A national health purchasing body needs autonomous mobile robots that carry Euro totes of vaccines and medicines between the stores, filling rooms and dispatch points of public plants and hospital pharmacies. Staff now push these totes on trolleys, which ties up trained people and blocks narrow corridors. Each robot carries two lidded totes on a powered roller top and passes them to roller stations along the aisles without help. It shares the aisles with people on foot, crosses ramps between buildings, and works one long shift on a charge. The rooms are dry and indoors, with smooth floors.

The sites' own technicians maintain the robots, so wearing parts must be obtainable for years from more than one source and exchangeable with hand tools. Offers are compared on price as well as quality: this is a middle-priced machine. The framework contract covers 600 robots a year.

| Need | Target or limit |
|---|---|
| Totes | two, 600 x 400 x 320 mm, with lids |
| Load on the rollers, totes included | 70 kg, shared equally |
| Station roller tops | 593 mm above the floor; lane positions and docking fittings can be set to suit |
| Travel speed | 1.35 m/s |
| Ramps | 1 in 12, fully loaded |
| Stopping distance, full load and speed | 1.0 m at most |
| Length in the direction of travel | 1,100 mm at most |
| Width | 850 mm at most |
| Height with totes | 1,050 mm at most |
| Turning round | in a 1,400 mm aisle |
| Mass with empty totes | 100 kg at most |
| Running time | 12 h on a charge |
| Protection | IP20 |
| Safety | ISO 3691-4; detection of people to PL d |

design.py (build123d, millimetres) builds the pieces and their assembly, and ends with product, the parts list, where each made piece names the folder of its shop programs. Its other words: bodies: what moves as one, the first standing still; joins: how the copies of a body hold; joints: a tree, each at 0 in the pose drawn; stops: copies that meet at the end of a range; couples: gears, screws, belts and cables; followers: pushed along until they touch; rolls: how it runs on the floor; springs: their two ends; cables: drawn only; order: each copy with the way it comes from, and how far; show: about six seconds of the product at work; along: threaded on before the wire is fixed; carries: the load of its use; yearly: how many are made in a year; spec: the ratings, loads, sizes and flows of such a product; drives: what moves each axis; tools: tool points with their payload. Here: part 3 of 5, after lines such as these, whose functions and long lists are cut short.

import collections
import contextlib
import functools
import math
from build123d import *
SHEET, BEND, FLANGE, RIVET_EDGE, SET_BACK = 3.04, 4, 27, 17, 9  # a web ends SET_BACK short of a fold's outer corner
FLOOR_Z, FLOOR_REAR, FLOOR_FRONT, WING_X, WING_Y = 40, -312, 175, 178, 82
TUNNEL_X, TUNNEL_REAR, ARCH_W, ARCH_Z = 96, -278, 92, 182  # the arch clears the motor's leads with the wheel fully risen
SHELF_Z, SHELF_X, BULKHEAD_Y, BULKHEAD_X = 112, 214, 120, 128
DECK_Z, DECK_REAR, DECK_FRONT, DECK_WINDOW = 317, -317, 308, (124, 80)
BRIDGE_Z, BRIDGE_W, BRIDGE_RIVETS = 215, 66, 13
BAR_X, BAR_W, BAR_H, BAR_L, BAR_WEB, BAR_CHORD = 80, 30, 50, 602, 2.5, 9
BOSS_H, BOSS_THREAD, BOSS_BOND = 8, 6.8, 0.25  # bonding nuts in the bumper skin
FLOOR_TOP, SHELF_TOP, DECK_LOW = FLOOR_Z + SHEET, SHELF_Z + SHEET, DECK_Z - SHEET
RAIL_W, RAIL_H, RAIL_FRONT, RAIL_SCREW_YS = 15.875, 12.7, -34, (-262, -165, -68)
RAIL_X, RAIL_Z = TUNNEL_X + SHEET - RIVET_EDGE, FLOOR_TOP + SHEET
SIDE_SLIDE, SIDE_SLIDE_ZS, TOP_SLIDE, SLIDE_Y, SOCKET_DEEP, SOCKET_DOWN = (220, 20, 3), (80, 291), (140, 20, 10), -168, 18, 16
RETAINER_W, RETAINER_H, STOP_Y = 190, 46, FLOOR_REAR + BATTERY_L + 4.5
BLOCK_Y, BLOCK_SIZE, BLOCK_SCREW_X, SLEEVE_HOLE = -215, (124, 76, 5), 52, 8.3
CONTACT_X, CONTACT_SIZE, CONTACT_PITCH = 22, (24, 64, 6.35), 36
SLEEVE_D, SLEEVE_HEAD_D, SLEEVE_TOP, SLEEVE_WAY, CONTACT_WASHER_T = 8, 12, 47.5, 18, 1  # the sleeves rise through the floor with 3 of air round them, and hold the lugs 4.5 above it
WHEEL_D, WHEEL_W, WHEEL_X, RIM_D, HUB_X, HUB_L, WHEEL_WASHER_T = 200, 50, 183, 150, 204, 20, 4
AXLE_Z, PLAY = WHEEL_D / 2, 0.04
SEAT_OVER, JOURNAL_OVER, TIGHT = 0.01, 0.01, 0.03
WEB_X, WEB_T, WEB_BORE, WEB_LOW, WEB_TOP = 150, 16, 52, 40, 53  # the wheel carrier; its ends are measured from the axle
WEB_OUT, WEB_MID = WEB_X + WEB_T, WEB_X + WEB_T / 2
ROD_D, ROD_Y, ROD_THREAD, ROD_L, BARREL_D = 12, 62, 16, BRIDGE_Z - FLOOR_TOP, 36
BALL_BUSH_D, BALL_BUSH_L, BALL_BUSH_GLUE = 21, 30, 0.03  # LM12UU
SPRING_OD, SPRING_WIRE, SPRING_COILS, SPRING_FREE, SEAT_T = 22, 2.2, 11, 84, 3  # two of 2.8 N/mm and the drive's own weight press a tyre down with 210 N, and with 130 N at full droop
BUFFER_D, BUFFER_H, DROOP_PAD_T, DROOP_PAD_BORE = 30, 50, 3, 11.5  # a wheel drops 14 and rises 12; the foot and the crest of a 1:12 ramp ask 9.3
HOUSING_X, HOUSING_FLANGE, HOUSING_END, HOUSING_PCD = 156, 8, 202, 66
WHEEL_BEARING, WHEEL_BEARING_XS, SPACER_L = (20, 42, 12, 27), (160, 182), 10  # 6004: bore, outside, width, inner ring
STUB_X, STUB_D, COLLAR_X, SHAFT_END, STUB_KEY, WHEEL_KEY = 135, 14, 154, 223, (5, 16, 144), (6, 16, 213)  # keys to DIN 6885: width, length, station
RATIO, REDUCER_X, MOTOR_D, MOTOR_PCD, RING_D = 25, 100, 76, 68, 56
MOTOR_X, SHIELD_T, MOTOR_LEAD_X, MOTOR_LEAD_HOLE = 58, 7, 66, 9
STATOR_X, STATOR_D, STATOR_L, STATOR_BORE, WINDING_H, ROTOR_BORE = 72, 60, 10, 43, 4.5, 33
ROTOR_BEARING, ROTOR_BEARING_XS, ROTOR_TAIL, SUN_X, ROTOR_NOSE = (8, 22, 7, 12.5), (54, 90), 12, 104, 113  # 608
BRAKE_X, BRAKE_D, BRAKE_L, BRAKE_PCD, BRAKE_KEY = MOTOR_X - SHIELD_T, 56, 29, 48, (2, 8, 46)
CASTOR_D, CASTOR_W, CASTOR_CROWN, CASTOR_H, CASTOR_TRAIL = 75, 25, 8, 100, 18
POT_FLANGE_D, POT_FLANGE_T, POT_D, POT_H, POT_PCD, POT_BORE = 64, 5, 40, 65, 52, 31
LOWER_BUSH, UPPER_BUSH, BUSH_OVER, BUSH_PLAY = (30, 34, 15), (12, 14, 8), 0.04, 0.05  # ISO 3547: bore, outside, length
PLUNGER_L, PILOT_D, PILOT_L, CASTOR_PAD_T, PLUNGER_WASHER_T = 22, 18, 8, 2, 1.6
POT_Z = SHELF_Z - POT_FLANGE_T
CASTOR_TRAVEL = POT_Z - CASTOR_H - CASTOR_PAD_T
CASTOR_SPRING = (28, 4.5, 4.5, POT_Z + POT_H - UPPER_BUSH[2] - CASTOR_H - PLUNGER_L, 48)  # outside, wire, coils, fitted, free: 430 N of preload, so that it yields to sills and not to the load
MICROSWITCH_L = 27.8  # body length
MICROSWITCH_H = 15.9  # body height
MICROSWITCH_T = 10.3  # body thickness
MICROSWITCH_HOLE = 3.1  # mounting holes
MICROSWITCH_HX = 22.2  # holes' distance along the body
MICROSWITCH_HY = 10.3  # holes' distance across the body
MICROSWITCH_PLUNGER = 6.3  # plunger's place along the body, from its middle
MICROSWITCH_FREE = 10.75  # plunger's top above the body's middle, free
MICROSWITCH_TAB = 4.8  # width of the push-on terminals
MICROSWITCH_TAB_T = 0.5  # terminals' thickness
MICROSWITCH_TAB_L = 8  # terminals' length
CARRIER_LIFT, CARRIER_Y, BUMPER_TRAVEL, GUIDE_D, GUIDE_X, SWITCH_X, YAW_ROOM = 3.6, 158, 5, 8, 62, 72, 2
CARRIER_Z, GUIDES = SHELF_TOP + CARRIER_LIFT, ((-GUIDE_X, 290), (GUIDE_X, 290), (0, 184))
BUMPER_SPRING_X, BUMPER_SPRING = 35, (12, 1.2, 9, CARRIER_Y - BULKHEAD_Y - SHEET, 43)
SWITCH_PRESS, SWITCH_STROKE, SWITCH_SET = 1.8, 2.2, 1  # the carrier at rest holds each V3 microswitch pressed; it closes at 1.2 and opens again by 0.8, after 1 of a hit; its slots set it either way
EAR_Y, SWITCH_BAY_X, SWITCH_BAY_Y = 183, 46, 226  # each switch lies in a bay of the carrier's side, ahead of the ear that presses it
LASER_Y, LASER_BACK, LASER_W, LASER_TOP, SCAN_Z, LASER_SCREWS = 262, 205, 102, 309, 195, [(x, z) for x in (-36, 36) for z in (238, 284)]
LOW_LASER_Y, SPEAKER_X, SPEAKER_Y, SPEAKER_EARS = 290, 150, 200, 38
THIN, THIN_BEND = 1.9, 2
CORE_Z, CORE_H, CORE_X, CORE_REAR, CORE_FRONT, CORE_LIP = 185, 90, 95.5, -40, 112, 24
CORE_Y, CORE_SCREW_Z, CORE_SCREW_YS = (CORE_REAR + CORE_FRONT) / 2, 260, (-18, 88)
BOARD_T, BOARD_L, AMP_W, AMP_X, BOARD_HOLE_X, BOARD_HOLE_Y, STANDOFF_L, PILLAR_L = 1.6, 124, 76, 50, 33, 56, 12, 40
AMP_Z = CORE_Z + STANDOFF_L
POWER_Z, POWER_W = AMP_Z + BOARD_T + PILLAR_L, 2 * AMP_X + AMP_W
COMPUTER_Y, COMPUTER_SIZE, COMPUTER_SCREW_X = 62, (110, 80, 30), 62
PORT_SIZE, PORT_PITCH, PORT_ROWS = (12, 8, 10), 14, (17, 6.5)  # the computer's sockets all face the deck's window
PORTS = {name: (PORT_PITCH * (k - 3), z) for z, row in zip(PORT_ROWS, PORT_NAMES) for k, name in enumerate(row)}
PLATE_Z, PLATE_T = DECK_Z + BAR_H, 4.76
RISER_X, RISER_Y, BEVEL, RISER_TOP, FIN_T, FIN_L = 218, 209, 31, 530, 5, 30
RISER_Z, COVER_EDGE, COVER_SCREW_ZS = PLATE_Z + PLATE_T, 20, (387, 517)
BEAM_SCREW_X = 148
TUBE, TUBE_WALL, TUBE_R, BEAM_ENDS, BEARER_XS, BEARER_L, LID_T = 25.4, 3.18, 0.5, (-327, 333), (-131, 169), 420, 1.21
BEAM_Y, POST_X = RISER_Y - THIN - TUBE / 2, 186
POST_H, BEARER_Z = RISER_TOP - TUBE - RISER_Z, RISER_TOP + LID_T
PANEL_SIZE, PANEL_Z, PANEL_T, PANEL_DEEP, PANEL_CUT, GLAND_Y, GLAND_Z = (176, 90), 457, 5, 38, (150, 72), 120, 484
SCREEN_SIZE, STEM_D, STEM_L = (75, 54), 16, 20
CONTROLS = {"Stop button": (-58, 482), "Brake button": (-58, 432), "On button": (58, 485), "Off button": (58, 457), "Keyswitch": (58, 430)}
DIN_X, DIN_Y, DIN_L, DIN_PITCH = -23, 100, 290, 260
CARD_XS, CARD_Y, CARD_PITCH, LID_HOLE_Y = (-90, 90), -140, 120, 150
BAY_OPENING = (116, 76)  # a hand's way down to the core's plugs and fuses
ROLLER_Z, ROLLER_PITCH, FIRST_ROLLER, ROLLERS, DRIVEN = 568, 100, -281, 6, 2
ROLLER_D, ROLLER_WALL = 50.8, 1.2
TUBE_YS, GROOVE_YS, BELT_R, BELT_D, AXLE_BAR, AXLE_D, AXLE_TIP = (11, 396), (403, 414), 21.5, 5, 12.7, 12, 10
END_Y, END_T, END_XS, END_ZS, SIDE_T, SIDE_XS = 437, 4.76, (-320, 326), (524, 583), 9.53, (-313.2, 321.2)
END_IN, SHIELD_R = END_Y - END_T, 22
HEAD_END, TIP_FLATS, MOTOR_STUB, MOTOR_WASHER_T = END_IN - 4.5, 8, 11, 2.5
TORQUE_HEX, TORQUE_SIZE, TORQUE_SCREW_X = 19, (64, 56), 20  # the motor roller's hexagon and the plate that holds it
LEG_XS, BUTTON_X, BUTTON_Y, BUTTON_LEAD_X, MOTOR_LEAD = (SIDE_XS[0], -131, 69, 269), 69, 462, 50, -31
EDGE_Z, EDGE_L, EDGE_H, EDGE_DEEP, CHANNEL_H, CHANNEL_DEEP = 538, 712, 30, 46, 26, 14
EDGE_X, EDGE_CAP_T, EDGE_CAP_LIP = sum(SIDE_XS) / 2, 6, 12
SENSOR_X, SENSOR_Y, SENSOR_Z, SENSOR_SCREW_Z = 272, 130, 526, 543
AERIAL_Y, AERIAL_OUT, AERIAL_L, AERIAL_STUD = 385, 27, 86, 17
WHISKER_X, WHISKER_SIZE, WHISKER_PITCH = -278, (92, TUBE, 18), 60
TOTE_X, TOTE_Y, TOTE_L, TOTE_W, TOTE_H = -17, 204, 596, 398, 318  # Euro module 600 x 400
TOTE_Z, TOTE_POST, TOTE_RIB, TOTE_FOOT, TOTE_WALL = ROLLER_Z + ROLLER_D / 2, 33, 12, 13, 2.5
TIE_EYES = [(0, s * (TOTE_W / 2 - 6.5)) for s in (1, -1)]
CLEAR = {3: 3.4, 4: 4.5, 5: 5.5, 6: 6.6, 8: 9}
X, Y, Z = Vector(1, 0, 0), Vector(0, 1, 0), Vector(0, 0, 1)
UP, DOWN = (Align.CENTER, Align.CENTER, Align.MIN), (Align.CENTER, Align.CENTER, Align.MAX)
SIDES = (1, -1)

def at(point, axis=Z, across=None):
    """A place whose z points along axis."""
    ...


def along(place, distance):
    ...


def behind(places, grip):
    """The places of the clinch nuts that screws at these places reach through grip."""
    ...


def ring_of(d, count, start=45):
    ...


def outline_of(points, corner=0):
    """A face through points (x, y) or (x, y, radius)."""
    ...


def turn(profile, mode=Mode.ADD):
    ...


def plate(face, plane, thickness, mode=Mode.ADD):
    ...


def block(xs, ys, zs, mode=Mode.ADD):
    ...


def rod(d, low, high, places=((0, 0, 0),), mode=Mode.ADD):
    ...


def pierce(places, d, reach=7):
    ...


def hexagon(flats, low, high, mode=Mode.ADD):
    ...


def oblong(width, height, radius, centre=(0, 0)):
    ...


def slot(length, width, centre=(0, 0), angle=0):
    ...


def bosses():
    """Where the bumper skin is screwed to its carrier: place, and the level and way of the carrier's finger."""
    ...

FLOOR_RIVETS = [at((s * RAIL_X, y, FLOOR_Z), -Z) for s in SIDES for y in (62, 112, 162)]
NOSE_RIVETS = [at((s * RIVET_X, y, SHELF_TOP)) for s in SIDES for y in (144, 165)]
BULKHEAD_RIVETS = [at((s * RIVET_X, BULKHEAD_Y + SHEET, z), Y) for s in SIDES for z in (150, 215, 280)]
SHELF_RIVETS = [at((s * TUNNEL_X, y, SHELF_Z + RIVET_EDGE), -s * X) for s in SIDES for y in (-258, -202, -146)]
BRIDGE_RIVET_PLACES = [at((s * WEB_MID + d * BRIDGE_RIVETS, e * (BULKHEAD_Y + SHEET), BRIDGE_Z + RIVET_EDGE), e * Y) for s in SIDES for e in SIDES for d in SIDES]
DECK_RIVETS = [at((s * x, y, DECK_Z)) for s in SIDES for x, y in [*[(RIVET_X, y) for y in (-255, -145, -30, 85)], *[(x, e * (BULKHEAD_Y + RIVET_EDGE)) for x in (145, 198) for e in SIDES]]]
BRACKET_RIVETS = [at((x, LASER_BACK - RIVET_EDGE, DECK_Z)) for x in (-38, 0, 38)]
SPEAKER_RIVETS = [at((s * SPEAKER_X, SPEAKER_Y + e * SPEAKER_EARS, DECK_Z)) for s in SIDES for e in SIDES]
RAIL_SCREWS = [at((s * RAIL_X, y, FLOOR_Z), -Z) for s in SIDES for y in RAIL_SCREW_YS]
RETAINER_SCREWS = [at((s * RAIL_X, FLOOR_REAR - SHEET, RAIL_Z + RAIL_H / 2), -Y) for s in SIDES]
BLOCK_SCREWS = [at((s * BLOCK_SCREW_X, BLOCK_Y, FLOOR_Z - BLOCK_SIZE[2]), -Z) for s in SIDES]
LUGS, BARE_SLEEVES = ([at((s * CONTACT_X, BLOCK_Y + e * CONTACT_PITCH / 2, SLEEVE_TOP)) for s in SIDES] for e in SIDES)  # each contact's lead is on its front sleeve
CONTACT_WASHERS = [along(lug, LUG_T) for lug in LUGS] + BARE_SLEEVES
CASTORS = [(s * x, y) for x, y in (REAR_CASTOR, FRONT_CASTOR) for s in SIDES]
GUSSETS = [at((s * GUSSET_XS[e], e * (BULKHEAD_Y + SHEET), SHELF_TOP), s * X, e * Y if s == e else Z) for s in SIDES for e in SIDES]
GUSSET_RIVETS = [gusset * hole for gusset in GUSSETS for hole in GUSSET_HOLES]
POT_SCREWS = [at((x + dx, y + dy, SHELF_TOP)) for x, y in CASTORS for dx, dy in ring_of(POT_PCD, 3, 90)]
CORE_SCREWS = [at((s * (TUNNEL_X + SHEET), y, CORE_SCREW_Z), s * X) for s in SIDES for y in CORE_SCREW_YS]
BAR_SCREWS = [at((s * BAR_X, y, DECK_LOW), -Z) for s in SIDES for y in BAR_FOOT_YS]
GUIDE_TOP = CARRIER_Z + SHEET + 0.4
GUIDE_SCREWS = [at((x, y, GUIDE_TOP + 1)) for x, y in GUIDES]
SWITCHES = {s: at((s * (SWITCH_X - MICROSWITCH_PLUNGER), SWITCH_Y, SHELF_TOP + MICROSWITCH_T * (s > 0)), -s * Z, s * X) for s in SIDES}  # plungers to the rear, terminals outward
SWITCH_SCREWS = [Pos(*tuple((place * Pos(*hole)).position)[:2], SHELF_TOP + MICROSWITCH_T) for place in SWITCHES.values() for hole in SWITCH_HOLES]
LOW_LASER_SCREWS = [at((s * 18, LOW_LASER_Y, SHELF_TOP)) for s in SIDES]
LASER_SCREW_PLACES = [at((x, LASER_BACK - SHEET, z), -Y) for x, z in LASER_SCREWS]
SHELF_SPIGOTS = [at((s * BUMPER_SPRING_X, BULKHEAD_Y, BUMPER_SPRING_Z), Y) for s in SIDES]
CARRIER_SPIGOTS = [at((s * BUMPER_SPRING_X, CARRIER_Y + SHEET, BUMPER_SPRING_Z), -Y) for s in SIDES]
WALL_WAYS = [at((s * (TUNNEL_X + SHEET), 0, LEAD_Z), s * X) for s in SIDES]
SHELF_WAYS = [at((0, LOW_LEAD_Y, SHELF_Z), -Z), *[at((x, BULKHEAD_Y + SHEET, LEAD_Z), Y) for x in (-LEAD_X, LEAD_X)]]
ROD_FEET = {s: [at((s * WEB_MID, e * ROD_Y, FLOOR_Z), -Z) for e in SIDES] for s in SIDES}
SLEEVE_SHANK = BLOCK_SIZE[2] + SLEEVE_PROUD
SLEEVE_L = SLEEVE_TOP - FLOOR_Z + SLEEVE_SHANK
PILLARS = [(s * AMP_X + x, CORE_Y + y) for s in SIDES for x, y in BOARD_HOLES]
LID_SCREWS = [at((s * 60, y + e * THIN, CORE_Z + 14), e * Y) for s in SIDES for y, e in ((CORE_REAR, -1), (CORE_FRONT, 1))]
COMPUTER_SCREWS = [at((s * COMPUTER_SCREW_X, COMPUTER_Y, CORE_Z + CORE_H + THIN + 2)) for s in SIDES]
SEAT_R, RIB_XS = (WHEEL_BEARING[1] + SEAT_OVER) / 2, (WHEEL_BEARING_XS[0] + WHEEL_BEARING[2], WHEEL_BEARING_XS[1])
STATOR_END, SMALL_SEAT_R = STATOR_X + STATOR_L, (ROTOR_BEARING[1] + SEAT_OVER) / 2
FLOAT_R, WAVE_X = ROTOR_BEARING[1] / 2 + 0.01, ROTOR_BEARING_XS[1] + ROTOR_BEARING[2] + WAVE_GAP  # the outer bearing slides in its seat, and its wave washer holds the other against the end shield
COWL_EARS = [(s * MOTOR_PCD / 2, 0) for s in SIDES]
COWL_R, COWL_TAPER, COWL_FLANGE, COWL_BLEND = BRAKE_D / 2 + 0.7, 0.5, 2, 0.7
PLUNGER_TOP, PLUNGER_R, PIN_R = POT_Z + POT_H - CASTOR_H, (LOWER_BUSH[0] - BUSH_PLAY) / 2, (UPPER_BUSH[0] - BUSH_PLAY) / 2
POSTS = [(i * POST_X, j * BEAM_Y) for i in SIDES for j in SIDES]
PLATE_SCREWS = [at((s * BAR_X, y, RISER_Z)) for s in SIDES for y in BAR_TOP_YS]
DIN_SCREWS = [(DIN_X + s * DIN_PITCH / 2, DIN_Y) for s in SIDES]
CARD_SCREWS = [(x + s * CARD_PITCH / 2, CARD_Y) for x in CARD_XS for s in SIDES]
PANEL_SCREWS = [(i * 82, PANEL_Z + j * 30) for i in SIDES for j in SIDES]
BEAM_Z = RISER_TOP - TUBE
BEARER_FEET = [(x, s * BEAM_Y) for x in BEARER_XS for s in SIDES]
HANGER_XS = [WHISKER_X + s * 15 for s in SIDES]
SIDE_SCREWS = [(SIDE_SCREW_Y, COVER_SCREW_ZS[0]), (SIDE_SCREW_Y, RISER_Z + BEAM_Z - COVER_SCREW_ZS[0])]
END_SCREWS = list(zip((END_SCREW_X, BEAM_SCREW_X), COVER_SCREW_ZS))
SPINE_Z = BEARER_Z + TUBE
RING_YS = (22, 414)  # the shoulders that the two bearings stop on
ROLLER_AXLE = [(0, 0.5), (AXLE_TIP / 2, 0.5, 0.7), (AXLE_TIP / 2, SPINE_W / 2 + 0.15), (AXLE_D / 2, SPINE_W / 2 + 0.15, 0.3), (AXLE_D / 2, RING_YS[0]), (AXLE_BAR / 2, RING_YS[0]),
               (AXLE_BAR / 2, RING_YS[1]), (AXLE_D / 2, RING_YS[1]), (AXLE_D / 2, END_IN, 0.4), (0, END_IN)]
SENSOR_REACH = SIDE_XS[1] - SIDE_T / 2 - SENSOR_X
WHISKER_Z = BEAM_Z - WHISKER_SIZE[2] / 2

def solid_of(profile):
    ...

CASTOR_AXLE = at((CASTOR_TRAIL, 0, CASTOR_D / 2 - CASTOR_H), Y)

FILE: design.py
def make_microswitch_body():
    mid = MICROSWITCH_T / 2
    with BuildPart() as body:
        with Locations((0, 0, mid)):
            Box(MICROSWITCH_L, MICROSWITCH_H, MICROSWITCH_T)
        fillet(body.edges().filter_by(Axis.Z), 1)
        with Locations(*[(s * MICROSWITCH_HX / 2, -s * MICROSWITCH_HY / 2, mid) for s in (-1, 1)]):
            Cylinder(MICROSWITCH_HOLE / 2, MICROSWITCH_T, mode=Mode.SUBTRACT)
        with Locations((0, 0, MICROSWITCH_T)):
            Box(14, 8, 0.5, mode=Mode.SUBTRACT)  # the sunk field for the ratings
        with Locations(Location((MICROSWITCH_PLUNGER, MICROSWITCH_H / 2, mid), (90, 0, 0))):
            Cylinder(1.7, 12, mode=Mode.SUBTRACT)
        with Locations((-9, -MICROSWITCH_H / 2 - MICROSWITCH_TAB_L / 2 + 0.5, mid)):
            Box(MICROSWITCH_TAB_T, MICROSWITCH_TAB_L + 1, MICROSWITCH_TAB)  # common
        with Locations(*[(MICROSWITCH_L / 2 + MICROSWITCH_TAB_L / 2 - 0.5, y, mid) for y in (4.5, -1.5)]):
            Box(MICROSWITCH_TAB_L + 1, MICROSWITCH_TAB_T, MICROSWITCH_TAB)  # normally closed, normally open
        with Locations(Location((-9, -MICROSWITCH_H / 2 - MICROSWITCH_TAB_L + 3, mid), (0, 90, 0))):
            Cylinder(0.8, 3, mode=Mode.SUBTRACT)
        with Locations(Location((MICROSWITCH_L / 2 + MICROSWITCH_TAB_L - 3, 1.5, mid), (90, 0, 0))):
            Cylinder(0.8, 9, mode=Mode.SUBTRACT)
    return body.part


def make_microswitch_plunger():
    with BuildPart() as plunger:
        with Locations(Location((MICROSWITCH_PLUNGER, MICROSWITCH_FREE, MICROSWITCH_T / 2), (90, 0, 0))):
            Cylinder(1.6, 6, align=(Align.CENTER, Align.CENTER, Align.MIN))
        fillet(plunger.edges().group_by(Axis.Y)[-1], 1)
    return plunger.part


def make_pillar():
    with BuildPart() as pillar:
        hexagon(5.5, 0, PILLAR_L)
        rod(3, -6, 0)
        rod(3, PILLAR_L - 8, PILLAR_L, mode=Mode.SUBTRACT)
    return pillar.part


def eared_case(size, pitch):
    plate(oblong(*size[:2], 3), Plane.XY, size[2])
    plate(slot(pitch + 12, 16), Plane.XY, 2)
    pierce([(s * pitch / 2, 0) for s in SIDES], CLEAR[4])


def make_computer():
    length, width, high = COMPUTER_SIZE
    with BuildPart() as computer:
        eared_case(COMPUTER_SIZE, 2 * COMPUTER_SCREW_X)
        for k in range(-6, 7):
            block((8 * k - 2.5, 8 * k + 2.5), (-width, width), (high - 7, high), Mode.SUBTRACT)
        for port in PORTS.values():
            plate(oblong(*PORT_SIZE[:2], 0, port), Plane.XZ.offset(width / 2 - PORT_SIZE[2]), PORT_SIZE[2], Mode.SUBTRACT)
    return computer.part


def make_driver_card():
    with BuildPart() as card:
        eared_case((106, 54, 24), CARD_PITCH)
        for x in (-30, 30):
            block((x - 14, x + 14), (-6, 6), (24, 32))
    return card.part


def make_din_rail():
    half = [(13.5, 0), (13.5, 6.5), (17.5, 6.5), (17.5, 7.5), (12.5, 7.5), (12.5, 1)]  # EN 60715, 35 x 7.5
    with BuildPart() as rail:
        plate(outline_of(half + [(-x, y) for x, y in half[::-1]]), Plane.YZ.offset(-DIN_L / 2), DIN_L)
        pierce([(s * DIN_PITCH / 2, 0) for s in SIDES], CLEAR[4])
    return rail.part


def make_din_unit(width, length, high):
    with BuildPart() as unit:
        plate(outline_of([(-length / 2, 3), (length / 2, 3), (length / 2, 0.7 * high), (length / 4, 0.7 * high), (length / 4, high), (-length / 4, high), (-length / 4, 0.7 * high), (-length / 2, 0.7 * high)]), Plane.YZ.offset(-width / 2), width)
        block((-width, width), (-17.5, 17.5), (6.5, 7.5), Mode.SUBTRACT)
        block((-width, width), (-15, 15), (0, 7.5), Mode.SUBTRACT)
    return unit.part


def make_grommet(hole, bore, wall):
    lip = hole / 2 + 1.2
    return solid_of([(bore / 2, -wall - 2), (lip, -wall - 2, 1), (lip, -wall), (hole / 2, -wall), (hole / 2, 0), (lip, 0), (lip, 2.5, 1), (bore / 2, 2.5)])


def make_harness_grommet():
    frame = lambda more: oblong(BAY_OPENING[0] + 2 * more, BAY_OPENING[1] + 2 * more, 20 + more)
    with BuildPart() as trim:
        for more, low, high in ((1.2, -PLATE_T - 2, -PLATE_T), (0, -PLATE_T, 0), (1.2, 0, 2)):
            plate(frame(more), Plane.XY.offset(low), high - low)
        plate(frame(-2), Plane.XY.offset(-PLATE_T - 2), PLATE_T + 4, Mode.SUBTRACT)
    return trim.part

def make_operator_panel():
    with BuildPart() as panel:
        plate(oblong(*PANEL_SIZE, 8), Plane.XY, PANEL_T)
        plate(oblong(PANEL_CUT[0] - 1, PANEL_CUT[1] - 1, 4), Plane.XY.offset(-PANEL_DEEP), PANEL_DEEP)
        plate(oblong(*SCREEN_SIZE, 0), Plane.XY.offset(PANEL_T - 1), 1, Mode.SUBTRACT)
        rod(3, 0, 4.6, [(y, z - PANEL_Z) for y, z in PANEL_SCREWS], Mode.SUBTRACT)
        for d, low in ((STEM_D, PANEL_T - STEM_L), (10, -PANEL_DEEP)):  # each control's port, and the way for its lead
            rod(d, low, PANEL_T, [(y, z - PANEL_Z) for y, z in CONTROLS.values()], Mode.SUBTRACT)
    return panel.part


def make_stop_button():
    return solid_of([(0, -STEM_L), (STEM_D / 2, -STEM_L), (STEM_D / 2, 1), (9, 1), (9, 7), (15, 7), (15, 22, 2), (0, 22)])


def make_stop_plate():
    with BuildPart() as label:
        plate(oblong(34, 34, 4), Plane.XY, 1)
        rod(STEM_D, 0, 1, mode=Mode.SUBTRACT)
    return label.part


def make_screen():
    with BuildPart() as screen:
        plate(oblong(*SCREEN_SIZE, 0), Plane.XY, 1)
    return screen.part


def make_key_button():
    with BuildPart() as button:
        plate(oblong(19, 19, 3), Plane.XY, 3)
        turn([(0, -STEM_L), (STEM_D / 2, -STEM_L), (STEM_D / 2, 3), (7, 3), (7, 6, 1), (0, 6)])
    return button.part


def make_keyswitch():
    with BuildPart() as lock:
        turn([(0, -STEM_L), (STEM_D / 2, -STEM_L), (STEM_D / 2, 0), (9, 0), (9, 4, 1.5), (0, 4)])
        block((-0.8, 0.8), (-4, 4), (1, 4), Mode.SUBTRACT)
    return lock.part


def make_button_box():
    """About the lower of the two screws that hold it; y up, z away from the rail."""
    deep, half, low, top = 2 * (BUTTON_Y - END_Y - SHEET) - 6, 14.5, -11, 43
    with BuildPart() as box:
        plate(outline_of([(-half, 0), (half, 0), (half, deep, 12), (-half, deep, 12)]), Plane.XZ.offset(-top), top - low)
        fillet([e for e in box.edges().group_by(Axis.Y)[0] if e.center().Z > 1], 8)
        rod(5, 0, 7, [(0, 0), (0, 28)], Mode.SUBTRACT)
    return box.part


def make_tote_sensor():
    with BuildPart() as sensor:
        turn([(0, -24), (6, -24), (6, -14), (9, -14), (9, 48, 1), (0, 48)])
        hexagon(24, SHEET, SHEET + 4)
    return sensor.part


def make_angled_plug():
    with BuildPart() as plug:
        turn([(0, -18), (7.5, -18, 2), (7.5, 8), (6, 8), (6, 0), (0, 0)])
        with Locations(at((0, 0, -10), Y)):
            Cone(7, 4, 38, align=UP)
    return plug.part


def make_aerial():
    with BuildPart() as aerial:
        turn([(0, -AERIAL_STUD), (3, -AERIAL_STUD, 0.5), (3, 0), (5, 0), (5, AERIAL_OUT + 5, 2), (0, AERIAL_OUT + 5)])
        add(at((0, 0, AERIAL_OUT), Y) * solid_of([(0, 0), (4.7, 0), (4, AERIAL_L, 1.5), (0, AERIAL_L)]))
    return aerial.part


def make_whisker_switch():
    with BuildPart() as switch:
        Box(*WHISKER_SIZE)
        rod(CLEAR[5], -TUBE, TUBE, [at((s * WHISKER_PITCH / 2, 0, 0), Y) for s in SIDES], Mode.SUBTRACT)
        rod(5, 0, 76, [at((-16, 0, 0), (-math.tan(math.radians(4)), 0, -1), Y)])
    return switch.part


def roller_end():
    bore = ROLLER_D / 2 - ROLLER_WALL + TIGHT
    return [(10.1, RING_YS[0] - 8), (SHIELD_R + 0.4, RING_YS[0] - 8), (SHIELD_R + 0.4, TUBE_YS[0] - 2), (ROLLER_D / 2, TUBE_YS[0] - 2), (ROLLER_D / 2, TUBE_YS[0]), (bore, TUBE_YS[0]), (bore, 30, 1), (bore - 3, 30), (bore - 3, RING_YS[0] + 2), (10.1, RING_YS[0] + 2)]


def make_belt_head():
    bore, end = ROLLER_D / 2 - ROLLER_WALL + TIGHT, TUBE_YS[1]
    with BuildPart() as head:
        turn([(bore - 3, end - 18), (bore, end - 18, 1), (bore, end), (ROLLER_D / 2, end), (ROLLER_D / 2, end + 2), (bore, end + 2), (bore, HEAD_END, 0.5), (SHIELD_R + 0.4, HEAD_END), (SHIELD_R + 0.4, RING_YS[1] + 8), (10.1, RING_YS[1] + 8), (10.1, RING_YS[1] - 2), (15, RING_YS[1] - 2), (15, end), (bore - 3, end)])
        for y in GROOVE_YS:
            root, half = BELT_R - BELT_D / 2, BELT_D / 2 + 0.3
            revolve(Plane.XZ * outline_of([(root, y - half, half - 0.4), (bore + 1, y - half), (bore + 1, y + half), (root, y + half, half - 0.4)]), Axis.Z, mode=Mode.SUBTRACT)
    return head.part


def make_roller_seal():
    """A cartridge's inner ring with its yellow shield; z = 0 at the axle's shoulder."""
    bore = AXLE_D / 2 - TIGHT
    return solid_of([(bore, 0), (10, 0), (10, 8.5), (SHIELD_R, 8.5), (SHIELD_R, 13.5, 1), (bore, 13.5)])


def make_roller_drive():
    """The fixed part of a motor roller: axle, brake, motor and planetary gear."""
    with BuildPart() as drive:
        turn([*ROLLER_AXLE[:6], (AXLE_BAR / 2, 150), (20, 150), (20, 215), (23, 215), (23, 325), (19, 325), (19, 360), (AXLE_BAR / 2, 360), *ROLLER_AXLE[6:8], (AXLE_D / 2, END_Y + MOTOR_STUB, 0.7), (0, END_Y + MOTOR_STUB)])
        hexagon(TORQUE_HEX, HEAD_END + 0.5, END_IN)
        for s in SIDES:
            block((s * 5, s * 7), (-7, 7), (END_IN, END_Y + MOTOR_STUB), Mode.SUBTRACT)
    return drive.part


def make_belt():
    with BuildPart() as belt:
        with BuildLine() as loop:
            add(slot(ROLLER_PITCH + 2 * BELT_R, 2 * BELT_R).edges())
        path = loop.wire()
        with BuildSketch(Plane(path @ 0, z_dir=path % 0)):
            Circle(BELT_D / 2)
        sweep(path=path)
    return belt.part


def edge_section():
    return outline_of([(-EDGE_H / 2, CHANNEL_DEEP + 0.2, 1), (EDGE_H / 2, CHANNEL_DEEP + 0.2, 1), (EDGE_H / 2, EDGE_DEEP, 14), (-EDGE_H / 2, EDGE_DEEP, 14)])


def make_safety_edge():
    with BuildPart() as edge:
        plate(edge_section(), Plane.XY.offset(-EDGE_L / 2), EDGE_L)
        foot = [(5.8, CHANNEL_DEEP + 1), (5.8, CHANNEL_DEEP - 2), (6.7, CHANNEL_DEEP - 2), (4.5, CHANNEL_DEEP - 7)]  # it clips into the channel, and is peeled out by hand
        plate(outline_of(foot + [(-x, y) for x, y in foot[::-1]]), Plane.XY.offset(-EDGE_L / 2), EDGE_L)
        plate(oblong(EDGE_H - 6, EDGE_DEEP - CHANNEL_DEEP - 8, 10, (0, (EDGE_DEEP + CHANNEL_DEEP) / 2 + 1)), Plane.XY.offset(-EDGE_L / 2), EDGE_L, Mode.SUBTRACT)
    return edge.part


def make_edge_cap(outlet=False):
    """Two lips reach over the edge's end; the right one of each edge has the lead's outlet."""
    middle = CHANNEL_DEEP / 2 + 1
    with BuildPart() as cap:
        plate(oblong(EDGE_H + 10, 2 * middle, 3, (0, middle)), Plane.XY.offset(-EDGE_CAP_LIP), EDGE_CAP_LIP + EDGE_CAP_T)
        block((-EDGE_H / 2, EDGE_H / 2), (0, EDGE_DEEP), (-EDGE_CAP_LIP, 0), Mode.SUBTRACT)
        plate(edge_section(), Plane.XY, EDGE_CAP_T)
        if outlet:
            rod(9, EDGE_CAP_T, 2 * EDGE_CAP_T, [(0, middle)])
    return cap.part


def make_tote():
    x, y, post, rib, top = TOTE_L / 2, TOTE_W / 2, TOTE_POST, TOTE_RIB, TOTE_H
    with BuildPart() as tote:
        plate(oblong(TOTE_L - 2 * rib, TOTE_W - 2 * rib, 4), Plane.XY.offset(TOTE_FOOT), top - TOTE_FOOT)
        plate(oblong(TOTE_L - 48, TOTE_W - 36, 6), Plane.XY, TOTE_FOOT)
        for z, thick in ((TOTE_FOOT, 3), (top - 4, 4)):
            plate(oblong(TOTE_L, TOTE_W, 6), Plane.XY.offset(z), thick)
        for i, j in ((1, 1), (1, -1), (-1, 1), (-1, -1)):
            plate(outline_of([(i * x, j * y, 6), (i * (x - post), j * y), (i * (x - post), j * (y - post)), (i * x, j * (y - post))]), Plane.XY.offset(TOTE_FOOT), top - TOTE_FOOT)
            long_side, short_side = (j * (y - rib), j * (y - 1)), (i * (x - rib), i * (x - 1))
            block((i * 107, i * 110), long_side, (TOTE_FOOT, top))
            block((i * 64, i * 67), long_side, (top - 62, top))
            block((0, i * x - i * post), long_side, (top - 64, top - 61))
            block((i * 64, i * (x - post)), long_side, (top - 30, top - 27))
            plate(outline_of([(0, top - 36), (i * 22, top - 35), (i * 50, top - 30), (i * 64, top - 30), (i * 64, top - 27), (i * 50, top - 27), (i * 22, top - 32), (0, top - 33)]), Plane.XZ.offset(-max(long_side)), rib - 1)
            block((i * 49, i * 54), (long_side[0], j * (y - rib + 3)), (TOTE_FOOT, 100))  # label holder
            block((i * 100, i * 107), (long_side[0], j * (y - rib + 4)), (TOTE_FOOT, 100))
            block((i * 100, i * 107), (long_side[0], j * (y - rib + 7)), (88, 91))  # the pip that keeps a label down
            block(short_side, (j * 107, j * 110), (TOTE_FOOT, top))
            block((short_side[0], i * (x - rib + 3)), (j * 49, j * 54), (TOTE_FOOT, 100))
            block((short_side[0], i * (x - rib + 7)), (j * 100, j * 107), (88, 91))
            plate(oblong(22, 30, 9, (j * (y - post - 6), top - 48)), Plane.YZ.offset(min(i * (x - rib), i * x)), rib, Mode.SUBTRACT)
            block((short_side[0], i * (x - rib + 4)), (j * 100, j * 107), (TOTE_FOOT, 100))
            plate(oblong(26, 31, 9, (i * (x - post - 6), top - 45.5)), Plane.XZ.offset(-max(j * (y - rib), j * y)), rib, Mode.SUBTRACT)  # the band between the ribs ends in the post
            block(short_side, (j * 62, j * 65), (top - 66, top))
            for z in (top - 33, top - 66):
                block(short_side, (j * 62, j * (y - post)), (z, z + 3))
            block(short_side, (0, j * 62), (top - 41, top - 36))  # grip
            block(short_side, (j * 116, j * (y - post)), (top - 30, top))
            block((i * (x - 6), i * x), (j * (y - 34), j * (y - 46)), (top - 29, top - 7), Mode.SUBTRACT)
            for inset, z in ((21, 188), (26, 96)):
                rod(10, -9, 1, [at((i * (x - inset), j * y, z), j * Y), at((i * x, j * (y - inset + 2), z), i * X)], Mode.SUBTRACT)
        plate(oblong(TOTE_L - 2 * (rib + TOTE_WALL), TOTE_W - 2 * (rib + TOTE_WALL), 3), Plane.XY.offset(TOTE_FOOT + TOTE_WALL), top, Mode.SUBTRACT)
        plate(oblong(TOTE_L - 54, TOTE_W - 42, 4), Plane.XY.offset(TOTE_WALL), top, Mode.SUBTRACT)
        rod(4, top - 4, top, TIE_EYES, Mode.SUBTRACT)
    return tote.part


def make_tote_lid():
    with BuildPart() as lid:
        plate(oblong(TOTE_L - 24, TOTE_W - 24, 8), Plane.XY, 13)
        plate(oblong(TOTE_L - 30, TOTE_W - 30, 5), Plane.XY, 13, Mode.SUBTRACT)
        block((-10, 10), (-TOTE_W, TOTE_W), (0, 13), Mode.SUBTRACT)
        block((-TOTE_L, TOTE_L), (-10, 10), (0, 13), Mode.SUBTRACT)
        plate(oblong(TOTE_L, TOTE_W, 6), Plane.XY, 4)
        inside = 2 * (TOTE_RIB + TOTE_WALL) + 1
        plate(oblong(TOTE_L - inside, TOTE_W - inside, 3), Plane.XY.offset(-8), 8)
        plate(oblong(TOTE_L - inside - 4, TOTE_W - inside - 4, 2), Plane.XY.offset(-8), 9.5, Mode.SUBTRACT)
        rod(4, 0, 4, TIE_EYES, Mode.SUBTRACT)
    return lid.part


def make_lid_tie():
    """Through the lid and the rim; its tail hangs down."""
    with BuildPart() as tie:
        plate(outline_of([(-1, -112), (0, -112), (0, -5), (7, -5), (7, 5), (2, 5), (2, 7), (-1, 7)]), Plane.YZ.offset(-1.25), 2.5)
        block((-2, 2), (0, 6), (-4, 4), Mode.SUBTRACT)
    return tie.part


def make_lead_tie():
    """Drawn tight round a 3 mm lead, which runs along z; its tail is cut short."""
    with BuildPart() as tie:
        rod(5, -1.25, 1.25)
        block((1.5, 5.5), (-2, 2), (-2.2, 2.2))
        block((5.5, 9), (-0.5, 0.5), (-1.25, 1.25))
        pierce([(0, 0, 0)], 3)
    return tie.part


# ---------------------------------------------------------------- where each copy sits, in the order of assembly

PLACES, BODIES, JOINS, STEPS = collections.defaultdict(list), {"frame": []}, [], [[]]
JOINTS, STOPS, COUPLES, FOLLOWERS, SPRINGS, DRIVES, ROLLING = [], [], [], [], [], [], []
HOME = Location()
SCREWS = {"Button screw": "ISO7380", "Cap screw": "ISO4762", "Countersunk screw": "ISO10642", "Hexagon bolt": "ISO4017"}


def copies(piece, places, body="frame"):
    """Lists copies of a piece, and gives their names."""
    first = len(PLACES[piece]) + 1
    PLACES[piece] += places
    names = [f"{piece}-{first + k}" for k in range(len(places))]
    BODIES.setdefault(body, []).extend(names)
    return names


def copy(piece, place=HOME, body="frame"):
    return copies(piece, [place], body)[0]


def put(names, way=None, travel=40, **more):
    STEPS[-1].append({"put": [names] if isinstance(names, str) else list(names), **({"from": list(way), "travel": travel} if way is not None else {}), **more})
    return names


def fit(piece, place=HOME, way=None, travel=40, body="frame"):
    return put(copy(piece, place, body), way, travel)


def fasten(piece, places, body="frame", travel=None, into=None, how="press", sense=1):
    """Fits each copy along its own axis."""
    names, ways = copies(piece, places, body), collections.defaultdict(list)
    for name, place in zip(names, places):
        ways[tuple(round(sense * c, 4) + 0.0 for c in place.z_axis.direction)].append(name)
    for way, some in ways.items():
        put(some, way, travel or (int(piece.rpartition("x")[2]) + 3 if " M" in piece and "x" in piece[-3:] else 16))
    if into:
        join(names, into, how)
    return names


def join(names, other, how):
    JOINS.extend([name, other, how] for name in ([names] if isinstance(names, str) else names))


def clinch(d, screws, grip, sheet, body="frame"):
    return fasten(f"Clinch nut M{d}", behind(screws, grip), body, 4, sheet)


@contextlib.contextmanager
def aside(name, way, travel):
    """What is fitted inside this is built on the bench, and then goes in as one."""
    STEPS.append([])
    yield
    steps = STEPS.pop()
    STEPS[0].append({"group": name, "steps": steps})
    put(f"@{name}", way, travel)


def joint(name, kind, on, point, axis, **more):
    JOINTS.append({"name": name, "type": kind, "on": on, "moves": name, "at": list(point), "axis": list(axis), **more})


def bearing(size, place, inner_body, outer_body, way, travel=20):
    rings = copy(f"Bearing {size} inner ring", place, inner_body), copy(f"Bearing {size} outer ring", place, outer_body)
    return put(rings, way, travel)


HANDS = {1: "right", -1: "left"}

# Chassis
floor = fit("Floor")
clinch(4, BLOCK_SCREWS, BLOCK_SIZE[2] + SHEET, floor)
fit("Right wall", HOME, Z, 20)
fit("Left wall", HOME, Z, 20)
fasten("Rivet", FLOOR_RIVETS)
rails = put(copies("Battery rail", [Pos(s * RAIL_X, 0, RAIL_Z) for s in SIDES]), -Y, 300)
fasten("Button screw M5x16", RAIL_SCREWS)
fasten("Cap screw M5x10", [Pos(s * RAIL_X, STOP_Y, RAIL_Z + RAIL_H) for s in SIDES])
fit("Contact block", Pos(0, BLOCK_Y, FLOOR_Z - BLOCK_SIZE[2]), -Z, 10)
fasten("Button screw M4x10", BLOCK_SCREWS)
put(copies("Charging contact", [Pos(s * CONTACT_X, BLOCK_Y, FLOOR_Z - SLEEVE_SHANK - CONTACT_SIZE[2]) for s in SIDES]), -Z, 10)
fasten("Contact sleeve", behind(LUGS + BARE_SLEEVES, 0), travel=SLEEVE_L + 3, sense=-1)
fasten("Ring lug", LUGS, travel=6)
fasten("Contact washer", CONTACT_WASHERS, travel=6)
fasten("Button screw M4x20", [along(washer, CONTACT_WASHER_T) for washer in CONTACT_WASHERS])
with aside("front shelf", Y, 200):
    front_shelf = fit("Front shelf")
    clinch(5, GUIDE_SCREWS, GUIDE_TOP + 1 - SHELF_Z, front_shelf)
    fasten("Spring spigot", SHELF_SPIGOTS, travel=12, into=front_shelf, sense=-1)
fasten("Rivet", BULKHEAD_RIVETS + NOSE_RIVETS)
for s in SIDES:
    fit(f"{HANDS[s].title()} shelf", HOME, s * X, 150)
fasten("Rivet", SHELF_RIVETS)
for gusset in GUSSETS:
    put(copy("Castor gusset", gusset), path=[[0, 0, 40], list(gusset.z_axis.direction * 80)])
fasten("Rivet", GUSSET_RIVETS)

# Drive units
DROOP, BUMP = FLOOR_TOP + DROOP_PAD_T + WEB_LOW - AXLE_Z, BRIDGE_Z - BUFFER_H - AXLE_Z - WEB_TOP
AXLES = {s: at((0, 0, AXLE_Z), s * X, s * Y) for s in SIDES}
for s, axle in AXLES.items():
    hand, out = HANDS[s], s * X
    lift, wheel, rotor = f"{hand} suspension", f"{hand} wheel", f"{hand} rotor"
    on = functools.partial(along, axle)
    inward = lambda station: on(station) * Rot(180, 0, 0)
    on_rods = lambda z, way=Z: [at((s * WEB_MID, e * ROD_Y, z), way) for e in SIDES]
    with aside(f"{hand} drive", out, 200):
        wheel_carrier = fit("Wheel carrier", Pos(s * WEB_MID, 0, AXLE_Z), body=lift)
        fasten("Ball bushing", on_rods(AXLE_Z + WEB_TOP - BALL_BUSH_L) + on_rods(AXLE_Z - WEB_LOW + BALL_BUSH_L, -Z), lift, BALL_BUSH_L + 3, wheel_carrier, "glue")
        with aside(f"{hand} gearmotor", -out, 30):
            housing = fit("Motor housing", on(MOTOR_X), body=lift)
            fit("Wave washer", inward(WAVE_X), -out, 45, lift)
            inner, outer = bearing(608, on(ROTOR_BEARING_XS[1]), rotor, lift, -out, 45)
            stator = copy("Stator", on(STATOR_X), lift)
            put([stator, *copies("Winding", [on(STATOR_END), inward(STATOR_X)], lift), copy("Hall board", inward(STATOR_X), lift)], -out, 32)
            join(stator, housing, "glue")
            with aside(f"{hand} rotor", -out, 60):
                shaft = fit("Rotor shaft", on(ROTOR_TAIL), body=rotor)
                magnet_rotor = fit("Magnet rotor", on(STATOR_X), -out, 75, rotor)
                join(magnet_rotor, shaft, "glue")
            join(inner, shaft, "press")
            inner, outer = bearing(608, on(ROTOR_BEARING_XS[0]), rotor, lift, -out, 52)
            join(inner, shaft, "press")
            fit("End shield", on(BRAKE_X), -out, 52, lift)
            fit("Brake key", on(BRAKE_KEY[2]) * Pos(0, ROTOR_BEARING[0] / 2 - 0.6 * BRAKE_KEY[0], 0), Z, 6, rotor)
            brake = copy("Brake body", inward(BRAKE_X), lift)
            put([copy("Brake disc", on(BRAKE_X) * Rot(0, 180, 0), rotor), brake], -out, 42)
            fasten("Cap screw M3x35", [inward(BRAKE_X - BRAKE_L) * Pos(*p) for p in ring_of(BRAKE_PCD, 3, 90)], lift)
            encoder, disc = put([copy("Encoder", inward(BRAKE_X - BRAKE_L), lift), copy("Code disc", inward(BRAKE_X - BRAKE_L), rotor)], -out, 14)
            join(encoder, brake, "glue")
            join(disc, shaft, "glue")
            sun, carrier, _ = put([copy("Reducer sun", on(SUN_X), rotor), copy("Reducer carrier", axle, wheel), copy("Reducer case", axle, lift)], out, 16)
            join(sun, shaft, "glue")
            fasten("Cap screw M4x55", [inward(BRAKE_X) * Pos(*p) for p in ring_of(MOTOR_PCD, 4)], lift)
            fit("Brake cowl", on(BRAKE_X) * Rot(0, 180, 0), -out, 46, lift)
            fasten("Button screw M3x6", [inward(BRAKE_X - COWL_FLANGE) * Pos(*p) for p in COWL_EARS], lift)
        with aside(f"{hand} hub", out, 35):
            hub = fit("Bearing housing", on(HOUSING_X), body=lift)
            first = bearing(6004, on(WHEEL_BEARING_XS[0]), wheel, lift, -out)
            with aside(f"{hand} wheel shaft", -out, 70):
                shaft = fit("Wheel shaft", on(STUB_X), body=wheel)
                fit("Reducer key", on(STUB_KEY[2]) * Pos(0, STUB_D / 2 - 0.6 * STUB_KEY[0], 0), Z, 8, wheel)
            fit("Shaft spacer", on(RIB_XS[0]), out, 55, wheel)
            for inner, _ in (first, bearing(6004, on(WHEEL_BEARING_XS[1]), wheel, lift, out, 45)):
                join(inner, shaft, "press")
            fit("Shaft spacer", on(HUB_X - SPACER_L), out, 32, wheel)
            join(fit("Lip seal", on(HOUSING_END - 7), out, 30, lift), hub, "press")
        fasten("Cap screw M5x35", [on(WEB_OUT + HOUSING_FLANGE) * Pos(*p) for p in ring_of(HOUSING_PCD, 4)], lift)
        fit("Wheel key", on(WHEEL_KEY[2]) * Pos(0, WHEEL_BEARING[0] / 2 - 0.6 * WHEEL_KEY[0], 0), Z, 10, wheel)
        fasten("Guide rod", on_rods(FLOOR_TOP), travel=120)
        pads = fasten("Droop pad", on_rods(FLOOR_TOP), travel=10, sense=-1)
    fasten("Button screw M6x16", ROD_FEET[s])
    feet, heads = on_rods(AXLE_Z + WEB_TOP), on_rods(BRIDGE_Z, -Z)
    fasten("Spring seat", feet, lift, 66)
    springs = fasten("Drive spring", [along(foot, SEAT_T) for foot in feet], lift, 64)
    fasten("Spring seat", heads, travel=12, sense=-1)
    with aside(f"{hand} bridge", Z, 160):
        middle = at((s * WEB_MID, 0, BRIDGE_Z), -Z)
        clinch(6, [middle], SHEET, fit("Spring bridge", Pos(middle.position)))
        buffer = fit("Bump stop", Pos(middle.position), -Z, 14)
    fasten("Button screw M6x16", on_rods(BRIDGE_Z + SHEET))  # the rods' screws are tightened with the carrier on, which sets them parallel
    joint(lift, "slide", "frame", (s * WEB_MID, ROD_Y, AXLE_Z), Z, range=[DROOP, BUMP])
    joint(wheel, "hinge", lift, (s * (WHEEL_X + WHEEL_W / 2), 0, AXLE_Z), X)
    joint(rotor, "hinge", lift, (s * STATOR_X, 0, AXLE_Z), X)
    STOPS += [{"joint": lift, "at": BUMP, "between": [wheel_carrier, buffer]}, {"joint": lift, "at": DROOP, "between": [wheel_carrier, pads[0]]}]
    COUPLES.append({"follows": rotor, "drive": wheel, "ratio": RATIO, "between": [sun, carrier], "unit": True})
    SPRINGS += [{"copy": spring, "from": [lift, list(along(foot, SEAT_T).position)], "to": ["frame", list(along(head, SEAT_T).position)]} for spring, foot, head in zip(springs, feet, heads)]
    DRIVES.append({"joint": wheel, "by": [stator, magnet_rotor], "rated": 11.5, "peak": 32, "speed": 774, "brake": True})
fasten("Rivet", BRIDGE_RIVET_PLACES)

# Castors
for x, y in CASTORS:
    name = f"{'front' if y > 0 else 'rear'} {HANDS[math.copysign(1, x)]} castor"
    lift, swivel, roll, top = f"{name} spring", f"{name} swivel", f"{name} wheel", Location((x, y, CASTOR_H), (0, 0, -90))
    with aside(name, -Z, 85):  # the castor is screwed in while the plunger can be gripped; the plunger's screw draws the spring up to its preload
        fit("Castor plunger", top, body=lift)
        _, _, tread = put([copy("Castor head", top, lift), copy("Castor fork", top, swivel), copy("Castor wheel", top * CASTOR_AXLE, roll)], -Z, 18)
        pad = fit("Castor pad", top, Z, 76, lift)
        spring = fit("Castor spring", along(top, PLUNGER_L), Z, 54, lift)
        with aside(f"{name} housing", Z, 70):
            pot = fit("Castor housing", Pos(x, y, POT_Z))
            join([fit("Lower bush", Pos(x, y, POT_Z), -Z, 18), fit("Upper bush", Pos(x, y, POT_Z + POT_H - UPPER_BUSH[2]), Z, 11)], pot, "press")
        washer = fit("Plunger washer", along(top, PLUNGER_TOP), Z, 5, lift)
        fasten("Button screw M6x16", [along(top, PLUNGER_TOP + PLUNGER_WASHER_T)], lift)
    joint(lift, "slide", "frame", (x, y, POT_Z), Z, range=[0, CASTOR_TRAVEL])
    joint(swivel, "hinge", lift, (x, y, CASTOR_H), Z)
    joint(roll, "hinge", swivel, (top * CASTOR_AXLE).position, X)
    STOPS += [{"joint": lift, "at": 0, "between": [washer, pot]}, {"joint": lift, "at": CASTOR_TRAVEL, "between": [pad, pot]}]
    SPRINGS.append({"copy": spring, "from": [lift, [x, y, CASTOR_H + PLUNGER_L]], "to": ["frame", [x, y, CASTOR_H + PLUNGER_L + CASTOR_SPRING[3]]]})
    ROLLING.append([roll, tread])
fasten("Button screw M4x8", POT_SCREWS)

# Low laser and bumper
fasten("Data grommet", SHELF_WAYS[:1], travel=8)
fit("Low laser", Pos(0, LOW_LASER_Y, SHELF_Z), Y, 60)
fasten("Button screw M4x8", LOW_LASER_SCREWS)
guides = put(copies("Bumper guide", [Pos(*p, SHELF_TOP) for p in GUIDES]), Z, 10)
with aside("bumper", Z, 140):
    bumper_carrier = fit("Bumper carrier", body="bumper")
    fasten("Spring spigot", CARRIER_SPIGOTS, "bumper", 12, bumper_carrier, sense=-1)
    with aside("bumper skin", Y, 70):
        fasten("Bonding nut", [along(spot, BOSS_BOND) for spot, *_ in bosses()], "bumper", 10, fit("Bumper skin", body="bumper"), "glue")
    fasten("Button screw M5x8", [along(spot, BOSS_BOND + BOSS_H + SHEET) for spot, *_ in bosses()], "bumper")
put(copies("Guide washer", [along(p, -1) for p in GUIDE_SCREWS]), Z, 5)
fasten("Button screw M5x14", GUIDE_SCREWS)
joint("bumper", "slide", "frame", (0, GUIDES[0][1], CARRIER_Z), Y, range=[-BUMPER_TRAVEL, 0])
STOPS += [{"joint": "bumper", "at": end, "between": [bumper_carrier, guides[0]]} for end in (-BUMPER_TRAVEL, 0)]
OVER_CARRIER = [[0, 0, 75], [0, 200, 0]]
for s, spigot in zip(SIDES, SHELF_SPIGOTS):
    start, plunger, place = along(spigot, SHEET), f"{HANDS[s]} bumper switch", SWITCHES[s]
    SPRINGS.append({"copy": fit("Bumper spring", start, Z, 25), "from": ["frame", list(start.position)], "to": ["bumper", list(along(start, BUMPER_SPRING[3]).position)]})
    _, pin = put([copy("Microswitch", place), copy("Switch plunger", place * Pos(0, -SWITCH_PRESS), plunger)], path=OVER_CARRIER)
    joint(plunger, "slide", "frame", (s * SWITCH_X, EAR_Y, SHELF_TOP + MICROSWITCH_T / 2), Y, range=[-SWITCH_PRESS, SWITCH_STROKE - SWITCH_PRESS])
    FOLLOWERS.append({"joint": plunger, "between": [pin, bumper_carrier], "toward": -1})
put(copies("Cap screw M3x16", SWITCH_SCREWS), path=OVER_CARRIER)
put(copies("Switch nut", behind(SWITCH_SCREWS, MICROSWITCH_T + SHEET)), path=[[0, 0, -40], [0, 250, 0]])  # through the bumper's low slot

# Upper deck and main laser
fasten("Chassis grommet", WALL_WAYS, travel=8)
fasten("Data grommet", SHELF_WAYS[1:], travel=8)
for s, hand in HANDS.items():
    fasten("Side slide", [at((s * TUNNEL_X, SLIDE_Y, z), -s * X, Y) for z in SIDE_SLIDE_ZS], travel=5, into=f"{hand.title()} wall-1", how="glue")
with aside("upper deck", Z, 200):
    deck = fit("Upper deck")
    put(copies("Load bar", [Pos(s * BAR_X, 0, DECK_Z) for s in SIDES]), Z, 10)
    fasten("Button screw M5x12", BAR_SCREWS)
    fasten("Top slide", [at((s * BAR_X, SLIDE_Y, DECK_LOW), -Z, Y) for s in SIDES], travel=5, into=deck, how="glue")
    put(copies("Speaker", [Pos(s * SPEAKER_X, SPEAKER_Y, DECK_LOW) for s in SIDES]), -Z, 35)
    fit("Laser bracket", HOME, -Z, 10)
    fasten("Rivet", BRACKET_RIVETS + SPEAKER_RIVETS)
    scan = Pos(0, LASER_Y, SCAN_Z)
    scanner = put([copy("Laser body", scan), copy("Laser mirror", scan, "laser mirror"), copy("Laser window", scan)], -Z, 100)
    fasten("Button screw M5x10", LASER_SCREW_PLACES)
fasten("Rivet", DECK_RIVETS)
joint("laser mirror", "hinge", "frame", (0, LASER_Y, SCAN_Z + 27), Z)
DRIVES.append({"joint": "laser mirror", "by": scanner[:2], "rated": 0.01, "peak": 0.03, "speed": 9000})

# Core and battery: both slide in through the rear door
with aside("core", -Y, 470):
    tray = fit("Core tray")
    fasten("Board standoff", [Pos(*p, CORE_Z) for p in PILLARS], travel=10, into=tray, sense=-1)
    clinch(4, LID_SCREWS, 2 * THIN, tray)
    clinch(5, CORE_SCREWS, TUNNEL_X + SHEET - CORE_X + THIN, tray)
    put(copies("Amplifier board", [Location((s * AMP_X, CORE_Y, AMP_Z), (0, 0, 90 + 90 * s)) for s in SIDES]), Z, 20)
    fasten("Board pillar", [Pos(*p, AMP_Z + BOARD_T) for p in PILLARS], travel=8)
    fit("Power board", Pos(0, CORE_Y, POWER_Z), Z, 12)
    fasten("Button screw M3x6", [Pos(*p, POWER_Z + BOARD_T) for p in PILLARS])
    with aside("core lid", Z, 95):
        clinch(4, COMPUTER_SCREWS, 2 + THIN, fit("Core lid"))
        fit("Computer", Pos(0, COMPUTER_Y, CORE_Z + CORE_H + THIN), Z, 10)
        fasten("Button screw M4x8", COMPUTER_SCREWS)
    fasten("Button screw M4x8", LID_SCREWS)
fasten("Button screw M5x10", CORE_SCREWS)
for s, axle in AXLES.items():  # the motors are plugged in through the walls, and then the wheels go on
    wheel = f"{HANDS[s]} wheel"
    tyre, _ = put([copy("Tyre", axle, wheel), copy("Wheel centre", axle, wheel)], s * X, 50)
    fit("Wheel washer", along(axle, HUB_X + HUB_L), s * X, 6, wheel)
    fasten("Hexagon bolt M8x20", [along(axle, HUB_X + HUB_L + WHEEL_WASHER_T)], wheel)
    ROLLING.append([wheel, tyre])
battery = fit("Battery", Pos(0, FLOOR_REAR, RAIL_Z + RAIL_H), -Y, 320)
for rail in rails:
    join(battery, rail, "rests")  # shut in by the stop screws, the slide strips and the retainer
fit("Battery retainer", HOME, -Y, 20)
fasten("Button screw M5x12", RETAINER_SCREWS)

# Riser
with aside("top plate", Z, 30):
    fit("Top plate")
    put(copies("Corner post", [Location((x, y, RISER_Z + POST_H * (x * y < 0)), (180 * (y < 0), 180 * (x < 0), 0)) for x, y in POSTS]), Z, 10)
    fasten("Cap screw M6x16", [at((*p, PLATE_Z), -Z) for p in POSTS])
    fit("Harness grommet", Pos(0, 0, RISER_Z), Z, 10)
fasten("Countersunk screw M5x14", PLATE_SCREWS)
DIN_UNITS = {"Safety relay": (-99, 90, 99, 110), "Deck relay": (-44, 16, 78, 62), "Terminal row": (-4, 62, 48, 46), "Logic block": (63, 70, 90, 66)}
with aside("switchgear", Z, 10):
    din_rail = fit("Top-hat rail", Pos(DIN_X, DIN_Y, RISER_Z))
    for unit, (x, *_) in DIN_UNITS.items():
        join(fit(unit, Pos(x, DIN_Y, RISER_Z), X, 170 - x), din_rail, "clamp")
fasten("Button screw M4x8", [Pos(*p, RISER_Z + 1) for p in DIN_SCREWS])
put(copies("Driver card", [Pos(x, CARD_Y, RISER_Z) for x in CARD_XS]), Z, 10)
fasten("Button screw M4x8", [Pos(*p, RISER_Z + 2) for p in CARD_SCREWS])
put(copies("Cross beam", [Pos(0, s * BEAM_Y, BEAM_Z) for s in SIDES]), Z, 10)
fasten("Cap screw M6x16", [Pos(*p, BEAM_Z + TUBE_WALL) for p in POSTS], travel=45)
hanger_face = -BEAM_Y + TUBE / 2
hanger_nuts, cover_nuts = [at((x, hanger_face, BEAM_Z + TUBE / 2), Y) for x in HANGER_XS], [at((e * BEAM_SCREW_X, s * (RISER_Y - THIN), COVER_SCREW_ZS[1]), s * Y) for s in SIDES for e in SIDES]
fasten("Rivet nut", [Pos(*p, RISER_TOP) for p in BEARER_FEET] + hanger_nuts + cover_nuts)
whisker_screws = [at((WHISKER_X + s * WHISKER_PITCH / 2, hanger_face - TUBE, WHISKER_Z), -Y) for s in SIDES]
with aside("switch hanger", Y, 10):
    clinch(5, whisker_screws, TUBE + SHEET, fit("Switch hanger", at((0, hanger_face + SHEET, 0), -Y)))
fasten("Button screw M5x16", [along(nut, SHEET) for nut in hanger_nuts])
panel_face = at((RISER_X, 0, 0), X)
with aside("operator panel", X, 50):
    fit("Panel cover", along(panel_face, -THIN))
    panel, screen = put([copy("Operator panel", panel_face * Pos(0, PANEL_Z)), copy("Screen", panel_face * Pos(0, PANEL_Z, PANEL_T - 1))], X, 45)
    join([screen, fit("Stop plate", panel_face * Pos(*CONTROLS["Stop button"], PANEL_T), X, 5)], panel, "glue")
    for control, (y, z) in CONTROLS.items():
        fit(control, panel_face * Pos(y, z, PANEL_T), X, STEM_L + 5)
    fasten("Button screw M3x6", [panel_face * Pos(*p, -THIN) * Rot(180, 0, 0) for p in PANEL_SCREWS])
    fasten("Cover grommet", [panel_face * Pos(s * GLAND_Y, GLAND_Z, 0) for s in SIDES], travel=8)
for s in SIDES:
    end_face, side_face = at((0, s * RISER_Y, 0), s * Y, -s * X), at((s * RISER_X, 0, 0), s * X, s * Y)
    fit("Vent cover", along(end_face, -THIN), s * Y, 10)
    if s < 0:
        fit("Side cover", along(side_face, -THIN), -X, 10)
    fasten("Button screw M5x8", [face_ * Pos(e * u, z, 0) for face_, screws in ((end_face, END_SCREWS[:1]), (side_face, SIDE_SCREWS)) for u, z in screws for e in SIDES])
fasten("Button screw M5x14", [along(nut, THIN) for nut in cover_nuts])

# Roller deck
with aside("riser lid", Z, 10):
    fit("Riser lid", Pos(0, 0, RISER_TOP))
    fasten("Lid grommet", [Pos(MOTOR_LEAD, s * LID_HOLE_Y, BEARER_Z) for s in SIDES], travel=8)
with aside("middle beam", Z, 10):
    fit("Middle beam", Pos(0, 0, SPINE_Z))
    put(copies("Bearer", [Location((x, 0, BEARER_Z), (0, 0, 90)) for x in BEARER_XS]), -Z, 10)
    fasten("Cap screw M5x14", [at((x, 0, SPINE_Z - TUBE_WALL), -Z) for x in BEARER_XS], travel=40)
fasten("Cap screw M5x18", [Pos(*p, BEARER_Z + TUBE_WALL) for p in BEARER_FEET], travel=44)
fit("Left plate", at((SIDE_XS[0] - SIDE_T / 2, 0, 0), X), Z, 10)
with aside("right plate", Z, 70):
    fit("Right plate", at((SIDE_XS[1] - SIDE_T / 2, 0, 0), X))
    eyes = [Pos(SENSOR_X, s * SENSOR_Y, SENSOR_Z) for s in SIDES]
    put(copies("Sensor bracket", eyes), -X, 10)
    fasten("Button screw M5x10", [eye * at((SENSOR_REACH - SHEET, 0, SENSOR_SCREW_Z - SENSOR_Z), -X) for eye in eyes])
    put(copies("Tote sensor", eyes), Z, 30)
    put(copies("Sensor nut", [along(eye, -4) for eye in eyes]), -Z, 26)
put(copies("Angled plug", [along(eye, -24) * Rot(0, 0, 90 - 90 * s) for s, eye in zip(SIDES, eyes)]), -Z, 12)
fasten("Cap screw M5x14", [at((x, s * BEAM_Y, RISER_TOP - TUBE_WALL), -Z) for x in SIDE_XS for s in SIDES], travel=40)
whisker = Pos(WHISKER_X, -BEAM_Y, WHISKER_Z)
put([copy("Whisker switch", whisker), copy("Whisker plug", whisker * at((40, -TUBE / 2, 0), -Y))], -Y, 30)
fasten("Cap screw M5x30", whisker_screws)
LANES = {-1: "rear", 1: "front"}
